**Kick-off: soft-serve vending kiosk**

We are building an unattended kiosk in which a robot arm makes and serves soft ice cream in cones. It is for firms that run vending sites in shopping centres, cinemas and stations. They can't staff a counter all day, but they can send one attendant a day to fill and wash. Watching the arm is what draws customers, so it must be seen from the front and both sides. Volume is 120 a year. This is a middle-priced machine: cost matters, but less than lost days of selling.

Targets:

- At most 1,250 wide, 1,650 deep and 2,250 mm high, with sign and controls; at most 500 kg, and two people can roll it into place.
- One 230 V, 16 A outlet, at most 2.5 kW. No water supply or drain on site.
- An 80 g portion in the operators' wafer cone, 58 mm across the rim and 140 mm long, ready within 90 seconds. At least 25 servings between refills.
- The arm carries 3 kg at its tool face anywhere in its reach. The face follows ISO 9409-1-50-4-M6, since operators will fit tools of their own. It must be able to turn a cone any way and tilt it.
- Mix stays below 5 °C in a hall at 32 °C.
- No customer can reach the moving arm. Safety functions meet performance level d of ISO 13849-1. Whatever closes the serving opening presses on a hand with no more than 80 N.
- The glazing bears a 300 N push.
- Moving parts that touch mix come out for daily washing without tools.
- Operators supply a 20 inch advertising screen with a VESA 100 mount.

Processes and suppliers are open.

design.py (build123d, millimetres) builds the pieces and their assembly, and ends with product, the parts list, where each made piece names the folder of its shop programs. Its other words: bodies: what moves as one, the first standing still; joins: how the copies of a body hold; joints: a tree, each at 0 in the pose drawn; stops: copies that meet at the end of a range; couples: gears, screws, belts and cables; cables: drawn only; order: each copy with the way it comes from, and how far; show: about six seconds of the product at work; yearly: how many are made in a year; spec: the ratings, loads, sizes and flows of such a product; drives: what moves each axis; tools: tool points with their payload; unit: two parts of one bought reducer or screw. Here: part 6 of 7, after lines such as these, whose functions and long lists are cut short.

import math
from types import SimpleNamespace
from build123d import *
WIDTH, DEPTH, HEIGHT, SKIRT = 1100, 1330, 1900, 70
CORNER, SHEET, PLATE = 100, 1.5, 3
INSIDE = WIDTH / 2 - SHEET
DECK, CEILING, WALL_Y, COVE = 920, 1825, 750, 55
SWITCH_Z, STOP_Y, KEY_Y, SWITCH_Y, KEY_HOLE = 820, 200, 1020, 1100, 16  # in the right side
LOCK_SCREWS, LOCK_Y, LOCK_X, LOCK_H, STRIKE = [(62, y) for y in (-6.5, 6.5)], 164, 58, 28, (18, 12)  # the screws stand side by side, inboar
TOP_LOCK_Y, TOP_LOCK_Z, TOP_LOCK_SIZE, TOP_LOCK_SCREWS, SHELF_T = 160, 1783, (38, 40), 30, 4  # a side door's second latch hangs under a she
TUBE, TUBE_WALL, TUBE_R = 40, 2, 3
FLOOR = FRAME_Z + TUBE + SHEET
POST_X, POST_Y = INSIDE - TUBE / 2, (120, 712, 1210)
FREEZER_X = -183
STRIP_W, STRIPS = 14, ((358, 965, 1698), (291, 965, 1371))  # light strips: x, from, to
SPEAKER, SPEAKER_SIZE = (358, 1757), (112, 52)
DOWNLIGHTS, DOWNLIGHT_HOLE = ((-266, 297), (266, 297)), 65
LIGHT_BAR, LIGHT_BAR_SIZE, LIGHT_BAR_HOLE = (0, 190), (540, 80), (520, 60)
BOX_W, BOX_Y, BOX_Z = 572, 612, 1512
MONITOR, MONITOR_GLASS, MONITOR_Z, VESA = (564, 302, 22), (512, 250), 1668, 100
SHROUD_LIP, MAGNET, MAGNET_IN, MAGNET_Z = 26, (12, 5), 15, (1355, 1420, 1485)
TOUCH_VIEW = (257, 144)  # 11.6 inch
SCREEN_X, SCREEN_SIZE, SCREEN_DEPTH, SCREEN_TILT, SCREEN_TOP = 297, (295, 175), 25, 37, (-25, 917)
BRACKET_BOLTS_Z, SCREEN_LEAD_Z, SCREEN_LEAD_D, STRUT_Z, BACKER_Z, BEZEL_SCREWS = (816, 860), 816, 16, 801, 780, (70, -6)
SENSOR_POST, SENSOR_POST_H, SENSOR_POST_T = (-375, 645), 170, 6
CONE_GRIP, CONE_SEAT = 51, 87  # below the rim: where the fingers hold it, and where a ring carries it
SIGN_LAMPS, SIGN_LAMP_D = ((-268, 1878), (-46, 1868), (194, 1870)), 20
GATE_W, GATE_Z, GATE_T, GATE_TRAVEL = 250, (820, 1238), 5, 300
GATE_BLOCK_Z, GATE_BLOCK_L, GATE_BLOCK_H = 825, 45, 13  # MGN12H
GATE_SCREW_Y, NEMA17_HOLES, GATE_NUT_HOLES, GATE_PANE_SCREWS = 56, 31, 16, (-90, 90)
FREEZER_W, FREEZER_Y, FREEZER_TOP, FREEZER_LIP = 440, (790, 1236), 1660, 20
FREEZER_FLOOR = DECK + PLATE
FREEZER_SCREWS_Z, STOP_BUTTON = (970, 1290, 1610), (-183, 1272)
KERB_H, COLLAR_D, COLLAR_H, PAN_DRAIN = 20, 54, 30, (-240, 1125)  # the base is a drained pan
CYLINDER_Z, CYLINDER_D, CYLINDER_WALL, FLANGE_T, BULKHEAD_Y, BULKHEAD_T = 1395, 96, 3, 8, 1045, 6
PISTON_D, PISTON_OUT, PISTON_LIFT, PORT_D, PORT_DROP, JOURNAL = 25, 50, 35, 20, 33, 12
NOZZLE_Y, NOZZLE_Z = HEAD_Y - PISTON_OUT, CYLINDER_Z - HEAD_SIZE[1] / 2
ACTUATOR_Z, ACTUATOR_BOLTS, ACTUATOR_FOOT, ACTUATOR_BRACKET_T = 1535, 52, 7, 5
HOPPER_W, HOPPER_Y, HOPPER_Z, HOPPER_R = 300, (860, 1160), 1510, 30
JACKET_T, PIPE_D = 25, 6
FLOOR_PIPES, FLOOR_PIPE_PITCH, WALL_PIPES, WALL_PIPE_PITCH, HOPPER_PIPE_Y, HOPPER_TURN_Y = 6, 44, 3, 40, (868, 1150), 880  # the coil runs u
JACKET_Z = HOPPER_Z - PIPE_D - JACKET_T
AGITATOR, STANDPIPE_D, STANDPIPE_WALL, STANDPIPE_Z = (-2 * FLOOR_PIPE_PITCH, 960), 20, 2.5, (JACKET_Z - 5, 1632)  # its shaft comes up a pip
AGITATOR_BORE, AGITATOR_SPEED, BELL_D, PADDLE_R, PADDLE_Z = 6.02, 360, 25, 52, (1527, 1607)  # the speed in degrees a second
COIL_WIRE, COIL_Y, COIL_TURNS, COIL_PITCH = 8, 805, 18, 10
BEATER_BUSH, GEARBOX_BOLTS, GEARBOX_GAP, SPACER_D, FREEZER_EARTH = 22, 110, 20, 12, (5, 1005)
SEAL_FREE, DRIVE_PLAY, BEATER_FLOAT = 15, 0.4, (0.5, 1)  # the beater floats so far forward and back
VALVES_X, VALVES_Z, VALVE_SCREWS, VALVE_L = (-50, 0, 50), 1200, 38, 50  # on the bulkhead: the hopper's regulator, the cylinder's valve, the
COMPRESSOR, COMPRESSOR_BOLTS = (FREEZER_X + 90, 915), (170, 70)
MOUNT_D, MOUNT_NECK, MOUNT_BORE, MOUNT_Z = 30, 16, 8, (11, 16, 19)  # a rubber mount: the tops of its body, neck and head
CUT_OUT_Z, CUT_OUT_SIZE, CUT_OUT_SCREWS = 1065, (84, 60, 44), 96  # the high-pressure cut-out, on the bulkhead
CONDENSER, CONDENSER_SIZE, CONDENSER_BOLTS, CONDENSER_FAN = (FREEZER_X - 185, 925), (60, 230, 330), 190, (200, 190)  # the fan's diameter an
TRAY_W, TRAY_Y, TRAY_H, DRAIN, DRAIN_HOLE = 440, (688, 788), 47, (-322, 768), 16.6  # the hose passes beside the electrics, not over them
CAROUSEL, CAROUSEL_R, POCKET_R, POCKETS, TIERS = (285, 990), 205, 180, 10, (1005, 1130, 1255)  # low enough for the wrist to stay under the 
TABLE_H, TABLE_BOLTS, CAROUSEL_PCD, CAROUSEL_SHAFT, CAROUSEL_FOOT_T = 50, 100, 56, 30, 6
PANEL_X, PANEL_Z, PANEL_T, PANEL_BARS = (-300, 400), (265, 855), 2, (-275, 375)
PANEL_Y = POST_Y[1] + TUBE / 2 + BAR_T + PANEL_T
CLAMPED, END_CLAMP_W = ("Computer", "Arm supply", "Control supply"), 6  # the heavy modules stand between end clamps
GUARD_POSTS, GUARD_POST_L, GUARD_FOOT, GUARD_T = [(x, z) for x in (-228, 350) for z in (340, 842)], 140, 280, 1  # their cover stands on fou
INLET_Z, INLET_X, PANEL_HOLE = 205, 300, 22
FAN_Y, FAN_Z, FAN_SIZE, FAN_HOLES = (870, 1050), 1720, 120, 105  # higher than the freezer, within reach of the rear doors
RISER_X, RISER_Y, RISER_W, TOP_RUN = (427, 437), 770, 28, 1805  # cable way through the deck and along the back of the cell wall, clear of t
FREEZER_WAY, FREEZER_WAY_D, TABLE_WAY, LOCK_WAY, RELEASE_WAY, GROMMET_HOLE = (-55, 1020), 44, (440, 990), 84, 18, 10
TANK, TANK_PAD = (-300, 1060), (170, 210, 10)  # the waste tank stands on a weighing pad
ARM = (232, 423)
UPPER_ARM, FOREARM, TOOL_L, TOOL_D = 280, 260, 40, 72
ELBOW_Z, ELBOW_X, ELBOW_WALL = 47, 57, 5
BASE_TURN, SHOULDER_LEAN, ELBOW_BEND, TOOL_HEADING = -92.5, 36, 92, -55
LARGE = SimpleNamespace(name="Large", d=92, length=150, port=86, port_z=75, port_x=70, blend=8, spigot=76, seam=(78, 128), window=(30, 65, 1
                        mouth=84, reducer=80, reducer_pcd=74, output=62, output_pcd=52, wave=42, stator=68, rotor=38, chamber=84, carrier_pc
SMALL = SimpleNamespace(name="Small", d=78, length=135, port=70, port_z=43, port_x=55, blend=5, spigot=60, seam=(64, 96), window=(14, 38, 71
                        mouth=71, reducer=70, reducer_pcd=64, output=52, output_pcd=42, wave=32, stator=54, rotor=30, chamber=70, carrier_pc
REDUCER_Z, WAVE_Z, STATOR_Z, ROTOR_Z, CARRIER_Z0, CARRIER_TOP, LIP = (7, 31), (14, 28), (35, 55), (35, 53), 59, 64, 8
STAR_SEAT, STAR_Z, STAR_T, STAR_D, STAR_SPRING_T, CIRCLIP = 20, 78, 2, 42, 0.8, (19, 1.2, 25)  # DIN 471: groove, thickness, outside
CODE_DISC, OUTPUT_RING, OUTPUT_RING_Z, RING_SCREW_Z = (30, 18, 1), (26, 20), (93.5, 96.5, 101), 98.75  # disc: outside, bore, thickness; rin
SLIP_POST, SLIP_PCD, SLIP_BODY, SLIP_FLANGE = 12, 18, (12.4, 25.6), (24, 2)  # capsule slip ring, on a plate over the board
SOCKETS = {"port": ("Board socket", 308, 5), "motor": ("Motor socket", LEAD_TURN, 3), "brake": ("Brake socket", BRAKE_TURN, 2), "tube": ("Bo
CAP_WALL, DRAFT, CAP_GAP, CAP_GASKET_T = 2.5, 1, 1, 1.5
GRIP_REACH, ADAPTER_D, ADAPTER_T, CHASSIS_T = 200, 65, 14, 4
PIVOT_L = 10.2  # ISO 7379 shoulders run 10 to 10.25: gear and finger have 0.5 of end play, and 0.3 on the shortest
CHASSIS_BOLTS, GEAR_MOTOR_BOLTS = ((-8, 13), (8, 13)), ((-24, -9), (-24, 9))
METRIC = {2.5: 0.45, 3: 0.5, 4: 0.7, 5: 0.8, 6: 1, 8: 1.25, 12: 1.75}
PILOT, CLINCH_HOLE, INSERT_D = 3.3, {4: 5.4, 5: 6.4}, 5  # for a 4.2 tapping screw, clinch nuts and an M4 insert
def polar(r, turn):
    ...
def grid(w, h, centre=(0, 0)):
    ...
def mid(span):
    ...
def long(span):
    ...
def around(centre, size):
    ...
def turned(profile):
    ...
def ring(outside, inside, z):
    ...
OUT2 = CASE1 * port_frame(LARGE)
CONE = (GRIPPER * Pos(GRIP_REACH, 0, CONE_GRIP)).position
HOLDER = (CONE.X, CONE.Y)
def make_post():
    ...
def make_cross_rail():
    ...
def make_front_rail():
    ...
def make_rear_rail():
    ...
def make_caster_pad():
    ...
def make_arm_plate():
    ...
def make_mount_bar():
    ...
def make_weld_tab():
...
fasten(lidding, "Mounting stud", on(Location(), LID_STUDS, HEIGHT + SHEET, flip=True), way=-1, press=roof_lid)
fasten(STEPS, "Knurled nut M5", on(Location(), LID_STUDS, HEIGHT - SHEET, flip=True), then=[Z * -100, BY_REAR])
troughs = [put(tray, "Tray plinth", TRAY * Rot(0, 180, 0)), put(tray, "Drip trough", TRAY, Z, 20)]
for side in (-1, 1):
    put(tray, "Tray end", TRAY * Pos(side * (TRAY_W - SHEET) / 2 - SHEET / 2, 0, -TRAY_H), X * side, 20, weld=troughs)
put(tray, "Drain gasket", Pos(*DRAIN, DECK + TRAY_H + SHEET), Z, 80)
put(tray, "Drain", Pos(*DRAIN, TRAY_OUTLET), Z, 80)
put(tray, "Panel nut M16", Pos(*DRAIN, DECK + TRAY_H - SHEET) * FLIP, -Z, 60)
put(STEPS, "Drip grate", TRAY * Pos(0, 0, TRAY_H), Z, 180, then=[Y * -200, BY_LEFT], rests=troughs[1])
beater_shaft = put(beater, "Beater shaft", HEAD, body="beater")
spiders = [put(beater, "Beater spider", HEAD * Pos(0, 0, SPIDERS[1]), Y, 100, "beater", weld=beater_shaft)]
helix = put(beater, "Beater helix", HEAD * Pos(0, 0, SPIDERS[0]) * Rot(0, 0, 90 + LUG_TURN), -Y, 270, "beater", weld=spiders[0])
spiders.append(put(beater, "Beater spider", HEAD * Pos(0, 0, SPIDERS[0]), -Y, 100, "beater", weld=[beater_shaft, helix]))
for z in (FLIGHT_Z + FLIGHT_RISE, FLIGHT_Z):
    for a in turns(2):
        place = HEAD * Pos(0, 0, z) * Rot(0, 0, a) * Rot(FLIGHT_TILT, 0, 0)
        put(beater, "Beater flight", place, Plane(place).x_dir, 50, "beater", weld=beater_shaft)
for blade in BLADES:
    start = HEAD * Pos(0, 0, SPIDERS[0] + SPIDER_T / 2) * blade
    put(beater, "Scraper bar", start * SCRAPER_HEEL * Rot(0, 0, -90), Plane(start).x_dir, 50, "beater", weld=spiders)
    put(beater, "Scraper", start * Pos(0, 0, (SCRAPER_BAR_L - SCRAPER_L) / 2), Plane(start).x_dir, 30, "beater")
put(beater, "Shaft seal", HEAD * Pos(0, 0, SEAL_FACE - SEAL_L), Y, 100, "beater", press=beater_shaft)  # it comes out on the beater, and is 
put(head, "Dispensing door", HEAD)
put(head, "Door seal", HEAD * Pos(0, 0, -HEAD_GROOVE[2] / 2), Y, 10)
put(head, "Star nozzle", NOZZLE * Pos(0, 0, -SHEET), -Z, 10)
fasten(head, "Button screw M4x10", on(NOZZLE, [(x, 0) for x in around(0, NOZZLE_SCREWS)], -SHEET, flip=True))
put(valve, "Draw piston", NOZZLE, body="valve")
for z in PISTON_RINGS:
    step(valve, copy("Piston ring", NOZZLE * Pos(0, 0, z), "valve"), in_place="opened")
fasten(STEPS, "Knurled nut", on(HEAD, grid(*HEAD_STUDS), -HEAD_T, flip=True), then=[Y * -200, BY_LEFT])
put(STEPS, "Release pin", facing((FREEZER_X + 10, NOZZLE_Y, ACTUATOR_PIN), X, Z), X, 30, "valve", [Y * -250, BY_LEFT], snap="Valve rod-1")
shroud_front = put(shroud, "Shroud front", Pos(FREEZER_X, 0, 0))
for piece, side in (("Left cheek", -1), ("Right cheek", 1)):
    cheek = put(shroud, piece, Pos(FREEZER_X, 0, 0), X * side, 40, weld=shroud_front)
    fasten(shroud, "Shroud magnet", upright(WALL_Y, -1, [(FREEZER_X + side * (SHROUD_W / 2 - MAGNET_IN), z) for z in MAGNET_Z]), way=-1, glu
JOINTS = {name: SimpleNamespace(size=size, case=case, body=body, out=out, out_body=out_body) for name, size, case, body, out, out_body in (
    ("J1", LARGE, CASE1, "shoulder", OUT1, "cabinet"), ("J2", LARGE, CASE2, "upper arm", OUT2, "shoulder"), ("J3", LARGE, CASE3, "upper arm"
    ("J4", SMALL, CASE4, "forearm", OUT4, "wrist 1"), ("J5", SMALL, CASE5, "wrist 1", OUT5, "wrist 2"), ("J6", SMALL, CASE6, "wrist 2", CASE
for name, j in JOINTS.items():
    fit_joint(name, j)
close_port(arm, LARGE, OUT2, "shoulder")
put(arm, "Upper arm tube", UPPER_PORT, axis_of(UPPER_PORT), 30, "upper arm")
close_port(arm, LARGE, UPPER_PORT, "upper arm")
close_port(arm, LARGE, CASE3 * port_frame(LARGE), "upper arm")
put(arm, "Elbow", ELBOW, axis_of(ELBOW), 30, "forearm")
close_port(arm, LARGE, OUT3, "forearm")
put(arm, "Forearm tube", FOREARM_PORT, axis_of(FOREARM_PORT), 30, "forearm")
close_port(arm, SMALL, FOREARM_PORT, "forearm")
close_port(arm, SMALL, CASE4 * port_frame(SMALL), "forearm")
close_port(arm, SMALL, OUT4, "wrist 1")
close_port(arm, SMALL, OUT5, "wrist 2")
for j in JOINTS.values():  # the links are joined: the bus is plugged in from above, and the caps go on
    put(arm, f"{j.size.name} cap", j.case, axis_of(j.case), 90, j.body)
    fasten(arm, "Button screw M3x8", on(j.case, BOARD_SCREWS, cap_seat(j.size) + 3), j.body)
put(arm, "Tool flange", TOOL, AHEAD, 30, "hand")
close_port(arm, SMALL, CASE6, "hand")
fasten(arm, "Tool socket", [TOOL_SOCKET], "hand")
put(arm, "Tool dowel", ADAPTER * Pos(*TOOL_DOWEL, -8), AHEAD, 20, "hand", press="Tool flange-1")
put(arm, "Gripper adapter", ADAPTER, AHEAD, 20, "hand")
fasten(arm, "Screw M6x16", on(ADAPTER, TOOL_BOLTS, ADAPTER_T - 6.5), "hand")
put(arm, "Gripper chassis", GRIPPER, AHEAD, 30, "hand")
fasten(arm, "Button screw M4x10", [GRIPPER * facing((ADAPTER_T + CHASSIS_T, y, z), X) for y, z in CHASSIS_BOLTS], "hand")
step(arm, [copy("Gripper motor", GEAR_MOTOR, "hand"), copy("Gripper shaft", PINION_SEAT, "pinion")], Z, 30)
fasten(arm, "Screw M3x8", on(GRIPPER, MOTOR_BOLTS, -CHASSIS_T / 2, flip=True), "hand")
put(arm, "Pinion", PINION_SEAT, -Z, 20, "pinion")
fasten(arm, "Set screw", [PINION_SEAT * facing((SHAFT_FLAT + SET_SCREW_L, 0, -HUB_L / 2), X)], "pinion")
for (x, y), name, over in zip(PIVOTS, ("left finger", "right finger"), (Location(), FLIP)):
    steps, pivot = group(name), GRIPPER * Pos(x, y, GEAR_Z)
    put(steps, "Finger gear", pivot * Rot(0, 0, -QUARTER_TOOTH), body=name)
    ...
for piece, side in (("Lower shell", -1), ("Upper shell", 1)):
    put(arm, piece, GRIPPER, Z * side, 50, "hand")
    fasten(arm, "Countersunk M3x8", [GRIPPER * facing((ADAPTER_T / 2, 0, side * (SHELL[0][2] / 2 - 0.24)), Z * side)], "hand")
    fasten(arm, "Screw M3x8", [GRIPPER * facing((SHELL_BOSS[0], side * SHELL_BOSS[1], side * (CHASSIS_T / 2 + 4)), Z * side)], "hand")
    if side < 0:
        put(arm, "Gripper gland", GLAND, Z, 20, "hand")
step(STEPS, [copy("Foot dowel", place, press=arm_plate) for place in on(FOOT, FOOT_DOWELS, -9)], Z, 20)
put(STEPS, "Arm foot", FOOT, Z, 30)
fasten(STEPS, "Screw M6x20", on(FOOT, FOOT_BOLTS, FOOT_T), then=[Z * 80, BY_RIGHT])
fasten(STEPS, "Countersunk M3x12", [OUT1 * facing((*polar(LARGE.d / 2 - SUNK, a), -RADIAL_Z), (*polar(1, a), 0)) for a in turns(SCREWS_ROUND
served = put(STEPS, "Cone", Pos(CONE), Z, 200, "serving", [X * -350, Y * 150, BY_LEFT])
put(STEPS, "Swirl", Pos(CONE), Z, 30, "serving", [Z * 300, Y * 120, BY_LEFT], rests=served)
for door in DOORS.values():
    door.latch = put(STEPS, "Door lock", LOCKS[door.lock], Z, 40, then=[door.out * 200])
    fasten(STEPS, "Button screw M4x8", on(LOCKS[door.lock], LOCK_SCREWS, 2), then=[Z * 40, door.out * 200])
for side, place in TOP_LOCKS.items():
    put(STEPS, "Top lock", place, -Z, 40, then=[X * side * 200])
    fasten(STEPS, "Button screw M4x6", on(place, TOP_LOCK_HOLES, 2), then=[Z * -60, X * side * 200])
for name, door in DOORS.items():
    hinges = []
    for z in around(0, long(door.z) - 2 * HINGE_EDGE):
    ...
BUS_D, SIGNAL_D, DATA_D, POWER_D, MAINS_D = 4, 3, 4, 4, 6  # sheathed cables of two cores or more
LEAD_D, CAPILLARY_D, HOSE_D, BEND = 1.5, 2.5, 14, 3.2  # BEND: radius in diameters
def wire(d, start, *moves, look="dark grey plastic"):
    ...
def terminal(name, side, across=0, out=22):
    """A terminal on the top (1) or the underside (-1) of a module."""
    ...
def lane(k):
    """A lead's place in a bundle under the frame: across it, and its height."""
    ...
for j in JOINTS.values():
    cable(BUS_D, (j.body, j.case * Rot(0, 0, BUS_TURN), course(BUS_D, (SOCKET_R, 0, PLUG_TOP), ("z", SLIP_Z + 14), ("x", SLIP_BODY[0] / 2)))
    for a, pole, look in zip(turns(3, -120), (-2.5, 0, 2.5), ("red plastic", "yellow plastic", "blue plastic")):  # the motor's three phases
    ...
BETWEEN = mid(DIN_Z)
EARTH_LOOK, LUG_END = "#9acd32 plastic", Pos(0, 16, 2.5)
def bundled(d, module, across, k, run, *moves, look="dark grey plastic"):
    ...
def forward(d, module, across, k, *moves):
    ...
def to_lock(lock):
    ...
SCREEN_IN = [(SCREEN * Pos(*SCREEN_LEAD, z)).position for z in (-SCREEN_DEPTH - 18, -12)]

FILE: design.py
forward(DATA_D, "Computer", -20, 4, ("x", SCREEN_X), ("z", SCREEN_LEAD_Z), ("y", -20), *SCREEN_IN)
forward(POWER_D, "Safety relay", -18, 7, *to_lock(LOCKS[0]))
bundled(POWER_D, "Safety relay", -13, 9, FRONT_RUN, ("y", LOCK_Y), to_lock(LOCKS[1])[0], *to_lock(LOCKS[1])[2:])
bundled(SIGNAL_D, "Safety relay", 5, 8, FRONT_RUN, ("y", STOP_Y), ("x", INSIDE - 90), ("z", SWITCH_Z), ("x", WIDTH / 2 - 45))
for side in (-1, 1):  # on to the top latch, along the post
    x, y = side * (INSIDE - 30), POST_Y[0] + TUBE / 2 + POWER_D / 2 + 0.5
    wire(POWER_D, (x, LOCK_Y, DECK + LOCK_H), ("z", DECK + 50), (x, y, DECK + 80), ("z", TOP_LOCK_Z - 80), (x, TOP_LOCK_Y, TOP_LOCK_Z - 50), ("z", TOP_LOCK_Z - LOCK_H))
forward(SIGNAL_D, "IO controller", -70, 13, ("x", SENSOR_POST[0]), ("y", SENSOR_POST[1] + 12), ("z", DECK + SENSOR_POST_H + 60), ("y", SENSOR_POST[1] - 11), ("z", DECK + SENSOR_POST_H + 44))
bundled(DATA_D, "Stepper driver", 10, 2, TABLE_WAY[0], ("y", TABLE_WAY[1]), ("z", DECK + 20), ("x", CAROUSEL[0] + 125))
for lock, k, across in zip(LOCKS[2:], (10, 14), (-8, 10)):
    across_, along, *rest = to_lock(lock)
    bundled(POWER_D, "Safety relay", across, k, REAR_RUN, along, across_, *rest)
    way, end = (lock * Pos(LOCK_WAY, RELEASE_WAY, 0)).position, (lock * Pos(40, 8, 22)).position  # the key's Bowden cable
    wire(SIGNAL_D, (WIDTH / 2 - 45, KEY_Y, SWITCH_Z), ("x", INSIDE - 90), ("y", way.Y), ("x", way.X), ("z", end.Z), end, look="black plastic")
for k, y in zip((11, 13), around(TANK[1], 12)):  # both leads of the tank switch
    bundled(SIGNAL_D, "IO controller", -60 + y - TANK[1], k, REAR_RUN, ("y", y), ("x", TANK[0] + TANK_PAD[0] / 2 + 40), ("z", FLOOR + TANK_PAD[2] / 2), ("x", TANK[0] + TANK_PAD[0] / 2))


# Into the freezer, through the collar in its base
def to_freezer(d, module, across, k, turn_, *moves):
    x, y = (at + aside for at, aside in zip(FREEZER_WAY, polar(12, turn_)))
    bundled(d, module, across, k, REAR_RUN, ("y", y), ("x", x), *moves)


BEATER_BOX = (GEARBOX * Pos(70, 150, 140)).position
CUT_OUT_SIDE = FREEZER_X + CUT_OUT_SIZE[0] / 2
to_freezer(MAINS_D, "Freezer relays", 10, 1, 225, ("z", CUT_OUT_Z + 20), ("x", CUT_OUT_SIDE))
wire(MAINS_D, (CUT_OUT_SIDE, BULKHEAD_Y - 30, CUT_OUT_Z - 20), ("x", COMPRESSOR[0]), ("y", COMPRESSOR[1] + 65))
to_freezer(SIGNAL_D, "IO controller", -37, 4, 107, ("z", CUT_OUT_Z + 12), ("x", CUT_OUT_SIDE))
to_freezer(POWER_D, "IO controller", -42, 9, 22.5, ("z", VALVES_Z + 42), ("x", STIRRING.position.X), ("y", AGITATOR[1]), ("z", MOTOR_FACE - 65))
to_freezer(MAINS_D, "Freezer relays", -2, 2, 135, ("z", DECK + 80), ("y", BEATER_BOX.Y), ("z", BEATER_BOX.Z), BEATER_BOX)
to_freezer(MAINS_D, "Freezer relays", -14, 3, 180, ("z", DECK + 90), ("x", CONDENSER[0] + 100), ("y", CONDENSER[1]), ("z", FREEZER_FLOOR + CONDENSER_FAN[1]), ("x", CONDENSER[0] + CONDENSER_SIZE[0] / 2 + 40))
FREEZER_LUG_TOP = (FREEZER_LUG * Pos(0, 12, 5)).position
wire(SIGNAL_D, terminal("Terminal block", 1, -20, 30), ("z", BETWEEN - 10), ("y", 865), ("z", lane(0)[1]), ("x", REAR_RUN + lane(0)[0]), ("y", FREEZER_WAY[1]), ("x", FREEZER_WAY[0] + 12), ("z", DECK + 60),
     (FREEZER_LUG_TOP.X, FREEZER_LUG_TOP.Y, DECK + 60), FREEZER_LUG_TOP, look=EARTH_LOOK)
to_freezer(SIGNAL_D, "Safety relay", 15, 5, 45, ("z", STOP_BUTTON[1]), ("y", FREEZER_Y[0] + 70), ("x", STOP_BUTTON[0]), ("y", FREEZER_Y[0] + 45))
to_freezer(SIGNAL_D, "IO controller", -57, 6, 90, ("z", JACKET_Z - 11), ("y", PROBE[1]), ("x", FREEZER_X + PROBE[0]), ("z", HOPPER_Z + SHEET - 30))
to_freezer(POWER_D, "IO controller", -52, 7, 270, ("z", VALVES_Z - 40), ("x", FREEZER_X + VALVES_X[1]), ("z", VALVES_Z - 13))
to_freezer(POWER_D, "IO controller", -47, 8, 315, ("z", VALVES_Z), ("x", FREEZER_X + VALVES_X[2] + 13))

# Up the back of the cell wall, and along its top
OVER_CEILING = CEILING + 17


def rising(module, across, k, *moves, over=False):
    """over: it goes on along the top of the wall."""
    aside, back = 5 * (k % 4) - 7.5, 5 * (k // 4) - 7.5
    wire(POWER_D, terminal(module, 1, across, RISER_Y + back - PANEL_Y), ("z", lane(5)[1]), ("x", mid(RISER_X) + aside), *[("z", TOP_RUN + aside)] * over, *moves)


for k, (x, low, _) in enumerate(STRIPS):
    rising("IO controller", 5 * k, k, ("z", DECK + 20), ("x", x), ("z", low - 8))
rising("Computer", 10, 7, ("z", SPEAKER[1]), ("x", SPEAKER[0] + SPEAKER_SIZE[0] / 2 - 4))
rising("Computer", 0, 2, ("x", FREEZER_X + 70), ("z", MONITOR_Z), ("y", BOX_Y + 60), ("x", FREEZER_X + VESA), ("y", BOX_Y), over=True)
rising("Valve driver", 0, 3, ("x", FREEZER_X), ("z", ACTUATOR_Z + 165), over=True)
for k, y in enumerate(FAN_Y):
    rising("IO controller", 10 + 5 * k, 4 + k, ("x", -420 - 5 * k), ("y", y), ("x", FANS[k].position.X + 12), ("z", FAN_Z + FAN_SIZE / 2), over=True)
for k, (x, y) in enumerate(DOWNLIGHTS):
    rising("IO controller", 20 + 5 * k, 8 + k, ("z", OVER_CEILING), ("y", y + 70 + 5 * k), ("x", x), ("y", y + DOWNLIGHT_HOLE / 2))
rising("IO controller", 30, 10, ("z", OVER_CEILING), ("y", LIGHT_BAR[1]), ("x", LIGHT_BAR_HOLE[0] / 2))
for k, (x, z) in enumerate(SIGN_LAMPS):
    rising("IO controller", 35 + 5 * k, 12 + k, ("z", OVER_CEILING), ("y", 70 + 5 * k), ("x", x), ("y", 30), ("z", z), ("y", 0))

# Refrigerant: from the condenser two circuits, each with its valve and capillary. The cylinder's boils at -20 degrees.
# The hopper's twelve runs are soldered to its floor and walls; the regulator holds them at -2 degrees, and the probe in the stirred mix opens their valve above 3
COIL_UNDER, SHELL_TOP, CONDENSER_TOP = CYLINDER_Z - CYLINDER_D / 2 - COIL_WIRE, FREEZER_FLOOR + MOUNT_Z[0] + 185, FREEZER_FLOOR + CONDENSER_SIZE[2]
REGULATOR, CYLINDER_VALVE, HOPPER_VALVE = ([(FREEZER_X + x, BULKHEAD_Y - 12, z) for z in around(VALVES_Z, VALVE_L)] for x in VALVES_X)

COIL_END, LIQUID_Z, SUCTION_Z, CROSSING_Z = COIL_Y + COIL_TURNS * COIL_PITCH, VALVES_Z - 75, VALVES_Z - 52, COIL_UNDER - 24
PIPE_WALLS, PIPE_FLOOR = around(FREEZER_X, HOPPER_W + PIPE_D), HOPPER_Z - PIPE_D / 2
PIPE_LEVELS = [PIPE_FLOOR + WALL_PIPE_PITCH * (k + 1) for k in range(WALL_PIPES)]
PIPE_RUNS = [*([("z", z)] for z in PIPE_LEVELS[::-1]), *([("z", PIPE_FLOOR)] * (k == 0) + [("x", FREEZER_X + FLOOR_PIPE_PITCH * ((FLOOR_PIPES - 1) / 2 - k))] for k in range(FLOOR_PIPES)),
             *([("x", PIPE_WALLS[0])] * (k == 0) + [("z", z)] for k, z in enumerate(PIPE_LEVELS))]
ROUND_HOPPER = [move for k, across in enumerate(PIPE_RUNS) for move in (*across, ("y", HOPPER_PIPE_Y[0] if k == len(PIPE_RUNS) - 1 else HOPPER_TURN_Y if k % 2 else HOPPER_PIPE_Y[1]))]
for run in (((COMPRESSOR[0] - 10, COMPRESSOR[1], SHELL_TOP), ("z", CONDENSER_TOP + 30), ("x", CONDENSER[0]), ("z", CONDENSER_TOP)),
            *(((CONDENSER[0], CONDENSER[1] + CONDENSER_SIZE[1] / 2, FREEZER_FLOOR + 50 - aside), ("y", BULKHEAD_Y + 20 + aside), ("x", FREEZER_X - 120 + aside), ("z", LIQUID_Z - aside), ("y", inlet[1] - 10),
               (*inlet[:2], LIQUID_Z - aside), inlet) for aside, (inlet, _) in ((0, CYLINDER_VALVE), (12, HOPPER_VALVE))),
            (CYLINDER_VALVE[1], ("z", COIL_UNDER - 79), ("y", COIL_Y + 90), ("z", COIL_UNDER - 40), ("y", COIL_Y + COIL_WIRE), ("z", COIL_UNDER)),
            ((FREEZER_X, COIL_END, COIL_UNDER), ("z", COIL_UNDER - 40), ("x", COMPRESSOR[0] + 10), ("y", COMPRESSOR[1]), ("z", SHELL_TOP)),
            (HOPPER_VALVE[1], ("z", CROSSING_Z), ("y", HOPPER_PIPE_Y[0]), ("x", PIPE_WALLS[1]), *ROUND_HOPPER, ("z", CROSSING_Z), ("x", REGULATOR[1][0]), ("y", REGULATOR[1][1]), REGULATOR[1]),
            (REGULATOR[0], ("z", SUCTION_Z), ("y", COMPRESSOR[1] + 45), ("x", COMPRESSOR[0] + 10), ("y", COMPRESSOR[1]))):
    wire(PIPE_D, *run, look="copper")
wire(CAPILLARY_D, (COMPRESSOR[0] - 10, COMPRESSOR[1], SHELL_TOP + 70), ("x", FREEZER_X + mid(VALVES_X[1:])), ("y", BULKHEAD_Y - 42), ("z", CUT_OUT_Z + CUT_OUT_SIZE[1] / 2), look="copper")  # from the discharge pipe to the cut-out

# Hoses: from the drip tray and from the freezer's pan into the waste tank, and from the leak tray to the pan's drain
wire(HOSE_D, (*DRAIN, TRAY_OUTLET - 25), ("z", HOSE_KNEE), (DRAIN[0], TANK[1] - 70, HOSE_KNEE - (TANK[1] - 70 - DRAIN[1])), (TANK[0], TANK[1] - 70, FLOOR + 280), look="white rubber")
wire(HOSE_D, (*PAN_DRAIN, PAN_OUTLET - 25), ("z", PANEL_Z[1] - 20), (TANK[0], TANK[1] - 50, PANEL_Z[1] - 150), ("z", FLOOR + 280), look="white rubber")
wire(LEAK_SPOUT[0], (BEHIND_BULKHEAD * Pos(0, LEAK_TRAY[1] + LEAK_SPOUT[2], GEARBOX_GAP / 2)).position, ("z", DECK + 160), (*PAN_DRAIN, DECK + 60), ("z", PAN_OUTLET + 2 * SHEET), look="white rubber")

# ---------------------------------------------------------------- One serving
WRIST_OUT, WRIST_SIDE, WRIST_DROP = SMALL.port_z + TOOL_L + GRIP_REACH, LARGE.port_x - ELBOW_Z + SMALL.port_z + SMALL.port_x, SMALL.port_z + SMALL.port_x


def carry(x, y, rim, heading, roll=0):
    """Joint angles that hold the cone upright with its rim at that place, the gripper pointing along the heading."""
    dx, dy = (at - back - base for at, back, base in zip((x, y), polar(WRIST_OUT, heading), ARM))
    out, up = math.sqrt(dx ** 2 + dy ** 2 - WRIST_SIDE ** 2), rim - CONE_GRIP + WRIST_DROP - OUT2.position.Z
    bend = math.acos((out ** 2 + up ** 2 - UPPER_ARM ** 2 - FOREARM ** 2) / (2 * UPPER_ARM * FOREARM))
    lean = math.atan2(out, up) - math.atan2(FOREARM * math.sin(bend), UPPER_ARM + FOREARM * math.cos(bend))
    j1 = (math.degrees(math.atan2(dy, dx) - math.atan2(WRIST_SIDE, out)) + 90 - BASE_TURN + 180) % 360 - 180
    j2, j3 = math.degrees(lean) - SHOULDER_LEAN, math.degrees(bend) - ELBOW_BEND
    return {name: round(angle, 2) for name, angle in zip(JOINTS, (j1, j2, j3, j2 + j3, heading - TOOL_HEADING - j1, roll))}


FILL_RIM, FILL_HEADING = NOZZLE_Z - 68, -240
LIFTED = [carry(*HOLDER, CONE.Z + up, TOOL_HEADING) for up in (0, 30, 75)]
SWUNG, FILLING = carry(-230, 130, FILL_RIM, -115), carry(FREEZER_X, NOZZLE_Y, FILL_RIM, FILL_HEADING)
SWIRLING = [carry(FREEZER_X + x, NOZZLE_Y + y, FILL_RIM - down, FILL_HEADING, roll) for x, y, down, roll in ((-8, 0, 6, 8), (0, -8, 12, 0), (8, 0, 18, -8))]
SERVING = [
    (LIFTED[1], 0.2), (LIFTED[2], 0.2), (SWUNG, 0.6), (FILLING | {"carousel": 360 / POCKETS}, 0.9),
    (SWIRLING[0] | {"valve": PISTON_LIFT, "beater": 360}, 0.7), (SWIRLING[1] | {"beater": 630}, 0.3), (SWIRLING[2] | {"valve": 0, "beater": 1080}, 0.7),
    (SWUNG, 0.9), (LIFTED[2], 0.6), (LIFTED[1], 0.2), (LIFTED[0], 0.2), ({"grip": 20}, 0.3), ({"gate": GATE_TRAVEL}, 1.5), ({"serving": 70}, 0.3)]
SHOW_STEPS = [{"move": move | {"agitator": round(AGITATOR_SPEED * sum(t for _, t in SERVING[:k + 1]))}, "seconds": seconds} for k, (move, seconds) in enumerate(SERVING)]


# ---------------------------------------------------------------- The pieces
WHITE, BLACK, STEEL, STAINLESS, ALUMINIUM = "white paint", "black paint", "steel DC01", "stainless steel 304", "aluminium 6061-T6"
MADE = [  # material, finish, pieces
    ("mild steel S235", WHITE, "Post, Cross rail, Front rail, Rear rail, Caster pad, Arm plate, Mount bar, Weld tab, Latch shelf, Door rib, Door stile, Door strike, Sensor post"),
    (STEEL, WHITE, "Front skin, Rear skin, Side skin, Right skin, Service cover, Floor, Roof, Roof lid, Air duct, Drip hood, Head bead, Door stop, Ceiling, Cell liner, Monitor box, Box bottom, Fan plate, Side door, Rear door, Shroud front, Left cheek, Right cheek, Screen bracket, Screen strut, Screen backer"),
    (STAINLESS, WHITE, "Deck, Drain collar"),
    (STAINLESS, BLACK, "Drip trough, Tray plinth, Tray end"),
    (STAINLESS, "stainless steel", "Cone holder, Freezer base, Freezer front, Freezer back, Freezer top, Freezer side, Condenser side, Pan kerb, Pan collar, Bulkhead, Cylinder, Cylinder flange, Feed neck, Hopper, Hopper end, "
                                   "Rear shell, Standpipe, Standpipe foot, Agitator shaft, Agitator cap, Agitator bell, Agitator paddle, "
                                   "Actuator bracket, Star nozzle, Beater shaft, Beater flight, Beater spider, Beater helix, Scraper bar, Drip grate, Carousel disc, Carousel shaft, Carousel foot, Brake star, Cable tube"),
    ("galvanised steel DX51D", "zinc steel", "Electrical plate, Electrics cover, Gate plate, Gate carrier"),
    ("copper", "copper", "Evaporator"),
    ("aluminium 5052-H32", "#c9c9c6 paint", "Hatch frame"),
    ("aluminium 5052-H32", "aluminium", "Gripper chassis, Slip ring plate"),
    (ALUMINIUM, BLACK, "Finger"),
    ("aluminium 7075-T6", "aluminium", "Rotor shaft"),
    ("aluminium A356", WHITE, "Large housing, Small housing, Elbow"),
    (ALUMINIUM, WHITE, "Upper arm tube, Forearm tube, Tool flange"),
    (ALUMINIUM, BLACK, "Arm foot"),
    (ALUMINIUM, "aluminium", "Large flange, Small flange, Large carrier, Small carrier, Gripper adapter"),
    ("steel C45", "blackened steel", "Finger gear, Pinion, Brake hub"),
    ("ABS", "black plastic", "Large cap, Small cap"),
    ("PA12", WHITE, "Upper shell, Lower shell, Screen case"),
    ("PA12", "white plastic", "Leak tray"),
    ("acetal (POM)", "white plastic", "Dispensing door, Draw piston, Air tube, Scraper, Sill bead"),
    ("PC", "clear", "Gate pane, Left guide, Right guide"),
    ("acrylic", "clear", "Hopper lid, Lid locator"),
    ("acrylic", "#9fc3ee plastic", "Sign board"),  # board and characters are opal, and the lamps shine through them
    ("acrylic", "white plastic", "Left character, Middle character, Right character"),
    ("silicone", "black rubber", "Large band, Small band"),
    ("silicone", "#d8dde4 rubber", "Jaw pad"),
    ("foam", "white rubber", "Window tape"),
    ("foam", "black rubber", "Louvre blank"),
    ("FR4", "green", "Driver board")]


def bought(name, finish_, grams=None, material=None, **more):
    return {"bought": name, "finish": finish_, **({"grams": grams} if grams else {}), **({"material": material} if material else {}), **more}


def barrel(d):
    return male(d, 0, -15, PANEL_NUTS[d][0])


HINGE, CASTER, LEAD_SCREW = "concealed weld-on hinge 60, steel", "swivel caster 75 with brake, 150 kg", "stepper motor NEMA 17 24 V 0.5 N m with power-off brake 0.2 N m, high-helix lead screw 8 x 40 and nut"
TOUCH, SHOW, STOP = "11.6 inch open-frame touch display 24 V 12 W", "20 inch monitor with cover glass 24 V 30 W", "emergency stop switch 22 mm, two opening contacts"
WORM_MOTOR, LINEAR, INDEXER = "worm gear motor 230 V 370 W 7.5:1, hollow output, flange with register 60 H8, with thermal cut-out", "linear actuator 24 V 300 N, 35 stroke, with fork end and end switches", "indexing table 24 V with stepper, 18:1 worm and home sensor"
GRIP_MOTOR, GUIDE = "brushless worm gear motor 48 V 2.4 N m with CAN driver and encoder", "miniature linear guide MGN12H, 375 long"
LATCH = "electric cabinet latch 24 V, 1000 N, locked without power, with kick-out spring, two door contacts"
SLIP_RING = "capsule slip ring 12.4 with flange and rubber drive sleeve, 18 rings of 2 A"  # six rings each for the motors' 48 V and 0 V, two each for the logic's supply and the CAN pair
STIRRER, CONTACTOR = "brushless gear motor 37, 24 V 5 W, 60 rpm, 0.5 N m, with flange and pulse output", "contactor 24 V coil, four poles 20 A, guided contacts"
# Screws are stainless A2, but those of the reducers (12.9), the set screws and the casters'. All that are in the arm, the gate and the beater's drive get thread locker
A2, PLAIN_STEEL = {"material": STAINLESS, "finish": "stainless steel"}, ("Screw M3x16", "Screw M3x30", "Set screw", "Caster bolt")
BOUGHT = {name: {"bought": f"{standard} {'' if standard == 'TAPPING' else 'M'}{d}x{length}"} | ({} if name in PLAIN_STEEL else A2) for name, (standard, d, length) in FASTENERS.items()} | {
    "Nut M4": {"bought": "ISO4032 M4"} | A2, "Nut M5": {"bought": "ISO4032 M5"} | A2, "Knurled nut": {"bought": "DIN466 M8"} | A2, "Knurled nut M5": {"bought": "DIN466 M5"} | A2,
    "Lock nut M5": {"bought": "ISO4035 M5"} | A2, "Lock nut M12": {"bought": "ISO4035 M12"},
    "Earth stud": {"bought": "STUD M4x10"}, "Shroud magnet": {"bought": "MAGNET 12x5"}, "Clinch nut M4": {"bought": "CLINCH M4"}, "Clinch nut M5": {"bought": "CLINCH M5"}, "Pane insert": {"bought": "INSERT M4x5"}, "Mounting stud": {"bought": "STUD M5x16"}, "Compressor stud": {"bought": "STUD M5x30"},
    "Foot dowel": {"bought": "ISO2338 5x16"}, "Tool dowel": {"bought": "ISO2338 6x16"}, "Bearing inner ring": {"bought": "BEARING 6803"}, "Bearing outer ring": {"bought": "BEARING 6803"},
    "Door seal": {"bought": "ORING 99x3"}, "Piston ring": {"bought": "ORING 20x2.65"}, "Air tube ring": {"bought": "ORING 18x2"}, "Probe ring": {"bought": "ORING 13x2"},
    "Caster fork": bought(CASTER, "zinc steel", 450), "Caster wheel": bought(CASTER, "black rubber", 150),
    "Levelling foot": bought("levelling foot M12 x 110", "zinc steel", 200, "steel", threads=male(12, 130, 24)),
    "Hinge frame": bought(HINGE, WHITE, 70, "mild steel S235"), "Hinge leaf": bought(HINGE, WHITE, 15, "mild steel S235"),
    "Door lock": bought(f"{LATCH}, rear flange and cable release", WHITE, 130), "Top lock": bought(f"{LATCH}, side flanges", WHITE, 110),
    "Striker pin": bought("striker pin 8 x 18, tapped M4", "zinc steel", 6, "steel", threads=female(4, [(0, 0)], 0, 7)),
    "Key cylinder": bought("key cylinder M16 that pulls two Bowden cables", "chrome", 70, threads=barrel(16)),
    "Filter mat": bought("washable filter mat G3 framed with magnet strip, 304 x 510", "#9a9da1 plastic", 130), "Insect mesh": bought("polyester insect mesh with self-adhesive border", "#55585c plastic", 40, "fabric"),
    "Cable saddle": bought("self-adhesive cable saddle 30 x 30 with latch", "grey plastic", 6, "PA6"), "Slot wiper": bought("self-adhesive wiper strip 6 x 2", "white rubber", None, "silicone"),
    "Door pull": bought("recessed clip-in pull 100 x 30", "black plastic", 25, "ABS"),
    "Front pane": bought("toughened glass 6, cut to shape", "clear", None, "glass"), "Side pane": bought("toughened glass 5, cut to shape", "clear", None, "glass"),
    "Pane gasket": bought("H-section glazing profile with filler strip", "white rubber", None, "rubber EPDM"),
    "Touch panel": bought(TOUCH, "black plastic", 800, threads=[{"male": False, "d": 3, "pitch": METRIC[3], "from": listed(Vector(h["at"]) + Vector(h["along"]) * 3.2),
                                                                 "to": listed(Vector(h["at"]) + Vector(h["along"]) * 10)} for h in BEZEL_HOLES]),
    "Touch display": bought(TOUCH, "#cfdcf5 plastic", 100),
    "Monitor": bought(SHOW, "black plastic", 3600, threads=female(4, grid(VESA, VESA), 0, 10)), "Monitor display": bought(SHOW, "#d9dfee plastic", 400),
    "Scanner": bought("panel-mount code scanner 5 V 2 W", "white plastic", 150), "Speaker": bought("panel-mount oval speaker 8 ohm 5 W", "#3a3d3d plastic", 180),
    "Light bar": bought("clip-in LED ceiling bar 24 V 10 W", "white plastic", 400), "Sign lamp": bought("LED module 24 V 1 W", "white plastic", 6), "Downlight": bought("recessed LED downlight 24 V 3 W", "white plastic", 90),
    "Long light strip": bought("LED bar 24 V 7 W with diffuser, 750 long", "white plastic", 220), "Short light strip": bought("LED bar 24 V 4 W with diffuser, 420 long", "white plastic", 130),
    "Fan": bought("fan 120 x 25, 24 V 5 W, with guard", "black plastic", 160), "Waste tank": bought("canister 10 l", "white plastic", 450, "HDPE"),
    "Holder sensor": bought("diffuse light sensor M12 24 V", "nickel", 30, threads=barrel(12)), "Cone sensor": bought("time-of-flight sensor 24 V", "white plastic", 40), "Gate sensor": bought("inductive limit switch 24 V", "yellow plastic", 15),
    "Gate switch": bought("fail-safe inductive switch 24 V, two outputs, PL d", "yellow plastic", 20), "Tank switch": bought("self-adhesive weight switch pad 24 V, trips at 8 kg", "black plastic", 250),
    "Gate rail": bought(GUIDE, "steel", 245), "Gate block": bought(GUIDE, "steel", 54, threads=female(3, grid(20, 20), GATE_BLOCK_H, GATE_BLOCK_H - 3.5)),
    "Gate buffer": bought("stop buffer 8 x 10 with steel stud M3", "black plastic", 2, "PA6", threads=male(3, 0, -4)),
    "Gate motor": bought(LEAD_SCREW, BLACK, 540, threads=female(3, grid(NEMA17_HOLES, NEMA17_HOLES), 0, -4.5)), "Gate screw": bought(LEAD_SCREW, "steel", 120),
    "Gate nut": bought(LEAD_SCREW, "brass", 15, threads=female(3, [(x, 0) for x in around(0, GATE_NUT_HOLES)], 0, -5)),
    "End clamp": bought("screw-on end clamp for top-hat rail 35", "grey plastic", 12, "PA6"), "Toothed washer": bought("toothed lock washer DIN 6798 A 4.3", "zinc steel", None, "steel"),
    "Grommet": bought("cable grommet 6 x 10 for sheet 1.5", "white rubber", None, "rubber EPDM"), "Lead bush": bought("push-in insulating bush 4 x 5", "white plastic", 0.1, "PA6"),
    **{name: bought(f"cable grommet for a hole of {d} in a wall of {t}", "black rubber", None, "rubber EPDM") for name, (d, t) in THICK_GROMMETS.items()},
    "Riser edging": bought("edge protection strip for sheet 1.5", "black rubber", None, "rubber EPDM"), "Slot trim": bought("U-section edge trim 8.5 for sheet 1.5", "white rubber", None, "silicone"),
    "Setting block": bought("glazing block 80 x 6 x 1", "white rubber", None, "rubber EPDM"),
    "Hand guard": bought("time-of-flight safety light grid 24 V, PL d, two outputs, 226 wide, range 300", "black plastic", 60, threads=female(3, [(x, 0) for x, _ in HAND_GUARD_HOLES], 0, 6)),
    "Soft header": bought("self-adhesive silicone sponge strip 11.5 x 15", "white rubber", None, "foam"), "Duct seal": bought("self-adhesive foam sealing strip 8 x 7", "black rubber", None, "foam"),
    "Hopper jacket": bought("two-part polyurethane foam resin, poured in place", "#e8dcae plastic", 380, "foam"),
    "Cover spacer": bought(f"hexagon spacer M4 x {GUARD_POST_L}, male and female", "zinc steel", 45, "steel", threads=male(4, 0, -6) + female(4, [(0, 0)], GUARD_POST_L, GUARD_POST_L - 7)),
    "Jaw sleeve": bought("spacer sleeve 3.2 x 4.5 x 16", "stainless steel", None, STAINLESS), "Slip ring": bought(SLIP_RING, "black plastic", 8), "Slip ring rotor": bought(SLIP_RING, "black rubber", 2, "rubber NBR"),
    "Slip ring standoff": bought(f"hexagon spacer M3 x {SLIP_POST}, male and female", "aluminium", 0.5, threads=male(3, 0, -6) + female(3, [(0, 0)], SLIP_POST, SLIP_POST - 7)),
    "DIN rail": bought("top-hat rail 35 x 7.5", "zinc steel", 200, "steel"),
    **{f"Panel nut M{d}": bought(f"lock nut M{d} x {pitch}", "nickel", d / 3, threads=[male(d, 0, high, pitch)[0] | {"male": False}]) for d, (pitch, _, high) in PANEL_NUTS.items()},
    "Freezer relays": bought("two solid-state relays 230 V 20 A, 24 V input, with current monitor", "black plastic", 300), "Earth lug": bought("ring terminal M4, 2.5 mm2", "tin", 1, "copper"),
    "Mains filter": bought("mains filter 250 V 16 A", "zinc steel", 350), "Breaker": bought("residual current breaker with overload trip 230 V 16 A 30 mA", "light grey plastic", 220),
    "Surge protector": bought("surge protector type 2, 275 V", "light grey plastic", 200), "Terminal block": bought("terminal row 2.5 mm2 with earth terminals", "grey plastic", 180),
    **{name: bought(CONTACTOR, "grey plastic", 480) for name in ("Contactor", "Second contactor", "Drive contactor")},
    "Safety relay": bought("configurable safety relay 24 V, 24 safe inputs, 6 safe outputs with off-delay, 4 latch outputs", "yellow plastic", 290),
    "Valve driver": bought("reversing DC motor driver 24 V 5 A with current limit", "green plastic", 120), "Buffer module": bought("capacitor buffer module 24 V 10 A, 500 J", "aluminium", 600),
    "IO controller": bought("programmable controller 24 V, 16 inputs, 24 fused outputs", "dark grey plastic", 450), "Arm supply": bought("power supply 230 V to 48 V 10 A", "aluminium", 1600),
    "Control supply": bought("power supply 230 V to 24 V 10 A", "aluminium", 1000), "Router": bought("mobile router 24 V 6 W", "black plastic", 350),
    "Computer": bought("fanless computer 24 V 25 W", "dark grey paint", 1400), "Stepper driver": bought("two-axis stepper driver 24 V 3 A, with a safe enable for each axis", "black plastic", 300),
    "Arm controller": bought("six-axis motion controller 48 V 10 A, CAN, with fused logic supply, soft start and braking resistor", "dark grey paint", 4000),
    "Mains inlet": bought("appliance inlet C20 250 V 16 A", "black plastic", 25), "Main switch": bought("two-pole main switch 250 V 20 A, 22 mm", "red plastic", 90, threads=barrel(22)),
    "Stop switch": bought(STOP, "black plastic", 50, threads=barrel(22)), "Stop button": bought(STOP, "red plastic", 5),
    "Compressor": bought("hermetic compressor 230 V 750 W with thermal cut-out", BLACK, 12500), "Condenser": bought("finned condenser 230 x 330 x 60 with fan 230 V 60 W and drier", "aluminium", 4300),
    "Rubber mount": bought("compressor mounting grommet 30 x 19", "black rubber", None, "rubber EPDM"), "Mount sleeve": bought("flanged sleeve 5.5 x 8 x 20 for a compressor grommet", "zinc steel", None, "steel"),
    "Pressure cut-out": bought("high-pressure cut-out 28 bar, 230 V 16 A, with hand reset, signal contact and capillary", "light grey plastic", 330),
    "Agitator motor": bought(STIRRER, "steel", 210), "Agitator drive": bought(STIRRER, "steel", 6), "Agitator bush": bought("flanged plain bush 12 x 16 x 14, food grade", "white plastic", None, "acetal (POM)"),
    "Drain gasket": bought("flat gasket 16 x 24 x 1, food grade", "black rubber", None, "rubber EPDM"),
    "Cooling valve": bought("refrigerant solenoid valve 24 V 8 W with capillary", "brass", 220), "Pressure regulator": bought("evaporating pressure regulator, 6 mm", "brass", 250),
    "Beater bush": bought("flanged plain bush 18 x 22 x 10, food grade", "white plastic", None, "acetal (POM)"), "Gearbox spacer": bought("spacer sleeve 6.4 x 12 x 20", "stainless steel", None, STAINLESS),
    "Lid knob": bought("mushroom knob 32, M5", "black plastic", 12, "PP", threads=female(5, [(0, 0)], 0, 10)),
    "Beater motor": bought(WORM_MOTOR, "#8795a3 paint", 8500, threads=female(6, grid(GEARBOX_BOLTS, GEARBOX_BOLTS), 0, 14)), "Beater drive": bought(WORM_MOTOR, "steel", 350),
    "Shaft seal": bought(f"bellows face seal 18, free length {SEAL_FREE}, food grade", "black rubber", None, "rubber NBR"), "Insulation": bought("two-part polyurethane insulation", "#e8dcae plastic", 115, "foam"),
    "Valve actuator": bought(LINEAR, "aluminium", 700), "Valve rod": bought(LINEAR, "stainless steel", 90), "Release pin": bought("clevis pin 5 x 20 with spring clip", "stainless steel", 6, STAINLESS),
    "Level probe": bought("mix level and temperature probe M12, 24 V, with O-ring groove", "stainless steel", 60, threads=barrel(12)), "Drain": bought("tank outlet M16", "stainless steel", 25, STAINLESS, threads=male(16, SHEET, -10, 1.5)),
    "Table base": bought(INDEXER, BLACK, 1500), "Table top": bought(INDEXER, "steel", 450, threads=female(5, TABLE_TAPS, TABLE_H, TABLE_H - 9)),
    "Cone": bought("wafer cone", "#e8a84e plastic", 12, prop=True), "Swirl": bought("soft ice", "#fbf6dc plastic", 80, prop=True),
    "Brake solenoid": bought("spring-applied pin brake solenoid 48 V 2 W", "zinc steel", 14),
    "Motor encoder ring": bought("reflective optical code disc 18 x 30, stainless, not magnetic", "stainless steel", 3),
    "Output encoder ring": bought("two-pole magnet ring 26 on a hub with M3 set screw hole, bore 11.9", "dark grey plastic", 10,
                                  threads=[{"male": False, "d": 3, "pitch": METRIC[3], "from": [OUTPUT_RING[1] / 2, 0, RING_SCREW_Z], "to": [TUBE_ROUNDS[1][0] / 2, 0, RING_SCREW_Z]}]),
    "Bearing spring": bought("wave spring 22 x 25.6, free height 2, 25 N at 1", "steel", 0.3, "spring steel", flexible=True),
    "Circlip": bought("circlip DIN 471 20 x 1.2", "blackened steel", 1.3, "spring steel"),
    **{piece: bought(f"Nano-Fit latching board socket with plug, {poles} poles, 8 A", "white plastic", poles / 4) for piece, _, poles in SOCKETS.values()},
    "Board standoff": bought("hexagon spacer M3 x 25, male and female", "aluminium", 1.3, threads=male(3, 0, -4.5) + female(3, [(0, 0)], 25, 18)),
    "Gripper motor": bought(GRIP_MOTOR, "steel", 95, threads=female(3, GEAR_MOTOR_BOLTS, 0, 6)), "Gripper shaft": bought(GRIP_MOTOR, "steel", 4),
    "Shoulder screw": bought("shoulder screw ISO 7379, 6 x 10, M5", "stainless steel", 6, STAINLESS, threads=male(5, -PIVOT_L, -19.7)),
    "Tool socket": bought("M8 socket, 5 poles, with its plug", "#e8702a plastic", 10, threads=male(8, 0, -6)), "Gripper gland": bought("cable gland 10 for a split housing", "nickel", 5)}
for size, number, grams, torque, pressing in ((LARGE, 17, (290, 210, 60, 190, 70), 0.68, 175), (SMALL, 14, (175, 120, 35, 105, 40), 0.2, 55)):
    unit, motor = f"strain wave reducer size {number}, 100:1, with crossed roller bearing and lip seal", f"frameless motor {size.stator}, 48 V {torque} N m"
    BOUGHT |= {f"{size.name} flexspline": bought(unit, "steel", grams[0]), f"{size.name} wave generator": bought(unit, "steel", grams[2]),
               f"{size.name} circular spline": bought(unit, "steel", grams[1], threads=female(3, output_bolts(size), REDUCER_Z[0], REDUCER_Z[0] + 8)),
               f"{size.name} stator": bought(motor, "copper", grams[3]),
               f"{size.name} rotor": bought(motor, "nickel", grams[4]), f"{size.name} reducer ring": {"bought": f"ORING {size.reducer - 2}x1"},
               f"{size.name} brake spring": bought(f"wave spring 20.2 x 26, free height 2, {pressing} N at {STAR_SPRING_T}", "steel", 1, "spring steel", flexible=True),
               f"{size.name} cap gasket": bought(f"self-adhesive foam sealing strip 2 x {CAP_GASKET_T}, for a rim of {size.d}", "black rubber", None, "foam"),
               f"{size.name} cap standoff": bought(f"hexagon spacer M3 x {size.standoff}, male and female", "aluminium", size.standoff / 20, threads=male(3, 0, -8) + female(3, [(0, 0)], size.standoff, size.standoff - 7))}

def copies(piece, shape):
    return [place * shape for place in PLACES[piece]]


if __name__ == "__main__":
    assembly = Compound(children=[
        *copies("Post", make_post()),  # Post
        *copies("Cross rail", make_cross_rail()),  # Cross rail
        *copies("Front rail", make_front_rail()),  # Front rail
        *copies("Rear rail", make_rear_rail()),  # Rear rail
        *copies("Caster pad", make_caster_pad()),  # Caster pad
        *copies("Floor", make_floor()),  # Floor
        *copies("Arm plate", make_arm_plate()),  # Arm plate
        *copies("Mount bar", make_mount_bar()),  # Mount bar
        *copies("Drip hood", make_drip_hood()),  # Drip hood
        *copies("Deck", make_deck()),  # Deck
        *copies("Drain collar", make_drain_collar()),  # Drain collar
        *copies("Clinch nut M5", make_clinch_nut(5, 8.7)),  # Clinch nut M5
        *copies("Fan plate", make_fan_plate()),  # Fan plate
        *copies("Clinch nut M4", make_clinch_nut(4, 7.9)),  # Clinch nut M4
        *copies("Weld tab", make_weld_tab()),  # Weld tab
        *copies("Latch shelf", make_latch_shelf()),  # Latch shelf
        *copies("Air duct", make_air_duct()),  # Air duct
        *copies("Cell liner", make_cell_liner()),  # Cell liner
        *copies("Monitor box", make_monitor_box()),  # Monitor box
        *copies("Box bottom", make_box_bottom()),  # Box bottom
        *copies("Ceiling", make_ceiling()),  # Ceiling
        *copies("Front skin", make_front_skin()),  # Front skin
        *copies("Screen backer", make_screen_backer()),  # Screen backer
        *copies("Rear skin", make_rear_skin()),  # Rear skin
        *copies("Door stop", make_door_stop()),  # Door stop
        *copies("Side skin", make_side_skin()),  # Side skin
        *copies("Right skin", make_right_skin()),  # Right skin
        *copies("Roof", make_roof()),  # Roof
        *copies("Insect mesh", make_insect_mesh()),  # Insect mesh
        *copies("Louvre blank", make_louvre_blank()),  # Louvre blank
        *copies("Caster fork", make_caster_fork()),  # Caster fork
        *copies("Caster wheel", make_caster_wheel()),  # Caster wheel
        *copies("Caster bolt", make_screw("Caster bolt")),  # Caster bolt
        *copies("Levelling foot", make_levelling_foot()),  # Levelling foot
        *copies("Lock nut M12", make_nut(12, 18, 6)),  # Lock nut M12
        *copies("Setting block", make_setting_block()),  # Setting block
        *copies("Front pane", make_front_pane()),  # Front pane
        *copies("Window tape", make_window_tape()),  # Window tape
        *copies("Sill bead", make_sill_bead()),  # Sill bead
        *copies("Head bead", make_head_bead()),  # Head bead
        *copies("Hatch frame", make_hatch_frame()),  # Hatch frame
        *copies("Soft header", make_soft_header()),  # Soft header
        *copies("Holder sensor", make_round_unit(17, 12, 6, 40)),  # Holder sensor
        *copies("Panel nut M12", make_nut(12, *PANEL_NUTS[12][1:])),  # Panel nut M12
        *copies("Hand guard", make_hand_guard()),  # Hand guard
        *copies("Gate plate", make_gate_plate()),  # Gate plate
        *copies("Gate block", make_gate_block()),  # Gate block
        *copies("Gate rail", make_gate_rail()),  # Gate rail
        *copies("Screw M3x8", make_screw("Screw M3x8")),  # Screw M3x8
        *copies("Gate buffer", make_gate_buffer()),  # Gate buffer
        *copies("Gate sensor", make_sensor(28, 14, 12, 18)),  # Gate sensor
        *copies("Gate switch", make_sensor(28, 14, 12, 18)),  # Gate switch
        *copies("Screw M3x10", make_screw("Screw M3x10")),  # Screw M3x10
        *copies("Gate carrier", make_gate_carrier()),  # Gate carrier
        *copies("Screw M3x5", make_screw("Screw M3x5")),  # Screw M3x5
        *copies("Gate motor", make_gate_motor()),  # Gate motor
        *copies("Gate screw", make_gate_screw()),  # Gate screw
        *copies("Gate nut", make_gate_nut()),  # Gate nut
        *copies("Screw M3x6", make_screw("Screw M3x6")),  # Screw M3x6
        *copies("Screw M5x8", make_screw("Screw M5x8")),  # Screw M5x8
        *copies("Left guide", make_left_guide()),  # Left guide
        *copies("Right guide", make_right_guide()),  # Right guide
        *copies("Screw M4x40", make_screw("Screw M4x40")),  # Screw M4x40
        *copies("Slot wiper", make_slot_wiper()),  # Slot wiper
        *copies("Gate pane", make_gate_pane()),  # Gate pane
        *copies("Pane insert", turned(ring(INSERT_D, 4, (-GATE_T, 0)))),  # Pane insert
        *copies("Button screw M4x6", make_screw("Button screw M4x6")),  # Button screw M4x6
        *copies("Screen bracket", make_screen_bracket()),  # Screen bracket
        *copies("Mounting stud", make_pin(5, 16)),  # Mounting stud
        *copies("Screen strut", make_screen_strut()),  # Screen strut
        *copies("Nut M5", make_nut(5, 8, 4.7)),  # Nut M5
        *copies("Screen case", make_screen_case()),  # Screen case
        *copies("Button screw M4x8", make_screw("Button screw M4x8")),  # Button screw M4x8
        *copies("Skin grommet", make_grommet(*THICK_GROMMETS["Skin grommet"])),  # Skin grommet
        *copies("Case grommet", make_grommet(*THICK_GROMMETS["Case grommet"])),  # Case grommet
        *copies("Touch panel", make_touch_panel()),  # Touch panel
        *copies("Touch display", make_display(TOUCH_VIEW)),  # Touch display
        *copies("Countersunk M3x8", make_screw("Countersunk M3x8")),  # Countersunk M3x8
        *copies("Scanner", make_scanner()),  # Scanner
        *copies("Sign board", make_sign_board()),  # Sign board
        *copies("Button screw M5x16", make_screw("Button screw M5x16")),  # Button screw M5x16
        *copies("Sign lamp", make_pin(SIGN_LAMP_D - 0.2, 10)),  # Sign lamp
        *copies("Left character", make_left_character()),  # Left character
        *copies("Middle character", make_middle_character()),  # Middle character
        *copies("Right character", make_right_character()),  # Right character
        *copies("Electrical plate", make_electrical_plate()),  # Electrical plate
        *copies("Cover spacer", make_standoff(GUARD_POST_L, 6, 4, 7)),  # Cover spacer
        *copies("Electrics cover", make_electrics_cover()),  # Electrics cover
        *copies("DIN rail", make_din_rail()),  # DIN rail
        *copies("Freezer relays", make_module("Freezer relays")),  # Freezer relays
        *copies("Contactor", make_module("Contactor")),  # Contactor
        *copies("Second contactor", make_module("Second contactor")),  # Second contactor
        *copies("Safety relay", make_module("Safety relay")),  # Safety relay
        *copies("Stepper driver", make_module("Stepper driver")),  # Stepper driver
        *copies("Drive contactor", make_module("Drive contactor")),  # Drive contactor
        *copies("Valve driver", make_module("Valve driver")),  # Valve driver
        *copies("Buffer module", make_module("Buffer module")),  # Buffer module
        *copies("End clamp", make_rail_unit(END_CLAMP_W, 48, 35)),  # End clamp
        *copies("Computer", make_module("Computer")),  # Computer
        *copies("IO controller", make_module("IO controller")),  # IO controller
        *copies("Mains filter", make_module("Mains filter")),  # Mains filter
        *copies("Breaker", make_module("Breaker")),  # Breaker
        *copies("Surge protector", make_module("Surge protector")),  # Surge protector
        *copies("Terminal block", make_module("Terminal block")),  # Terminal block
        *copies("Arm supply", make_module("Arm supply")),  # Arm supply
        *copies("Control supply", make_module("Control supply")),  # Control supply
        *copies("Router", make_module("Router")),  # Router
        *copies("Arm controller", make_arm_controller()),  # Arm controller
        *copies("Earth lug", make_earth_lug()),  # Earth lug
        *copies("Toothed washer", turned(ring(8, 4.3, (0, 0.5)))),  # Toothed washer
        *copies("Mains inlet", make_panel_unit((42, 34), (34, 26), 3, 30, 3, 1)),  # Mains inlet
        *copies("Main switch", make_round_unit(44, PANEL_HOLE, 24, 50)),  # Main switch
        *copies("Key cylinder", make_round_unit(24, KEY_HOLE, 4, 45)),  # Key cylinder
        *copies("Panel nut M22", make_nut(22, *PANEL_NUTS[22][1:])),  # Panel nut M22
        *copies("Stop switch", make_round_unit(34, PANEL_HOLE, 8, 45)),  # Stop switch
        *copies("Stop button", make_stop_button()),  # Stop button
        *copies("Fan", make_fan()),  # Fan
        *copies("Screw M4x30", make_screw("Screw M4x30")),  # Screw M4x30
        *copies("Waste tank", make_waste_tank()),  # Waste tank
        *copies("Tank switch", make_tank_switch()),  # Tank switch
        *copies("Cable saddle", make_cable_saddle()),  # Cable saddle
        *copies("Service cover", make_service_cover()),  # Service cover
        *copies("Grommet", make_grommet(GROMMET_HOLE, SHEET)),  # Grommet
        *copies("Riser edging", make_riser_edging()),  # Riser edging
        *copies("Slot trim", make_slot_trim()),  # Slot trim
        *copies("Downlight", make_downlight()),  # Downlight
        *copies("Light bar", make_panel_unit(LIGHT_BAR_SIZE, LIGHT_BAR_HOLE, 18, 22, 6)),  # Light bar
        *copies("Speaker", make_panel_unit(SPEAKER_SIZE, (SPEAKER_SIZE[0] - 8, SPEAKER_SIZE[1] - 8), 3, 30, 25, 21.8)),  # Speaker
        *copies("Long light strip", make_light_strip(long(STRIPS[0][1:]))),  # Long light strip
        *copies("Short light strip", make_light_strip(long(STRIPS[1][1:]))),  # Short light strip
        *copies("Monitor", make_monitor()),  # Monitor
        *copies("Monitor display", make_display(MONITOR_GLASS)),  # Monitor display
        *copies("Button screw M4x10", make_screw("Button screw M4x10")),  # Button screw M4x10
        *copies("Shroud front", make_shroud_front()),  # Shroud front
        *copies("Left cheek", make_left_cheek()),  # Left cheek
        *copies("Shroud magnet", turned([(0, 0), (MAGNET[0], 0, 0.2), (*MAGNET, 0.2), (0, MAGNET[1])])),  # Shroud magnet
        *copies("Right cheek", make_right_cheek()),  # Right cheek
        *copies("Cone holder", make_cone_holder()),  # Cone holder
        *copies("Sensor post", make_sensor_post()),  # Sensor post
        *copies("Tapping screw", make_screw("Tapping screw")),  # Tapping screw
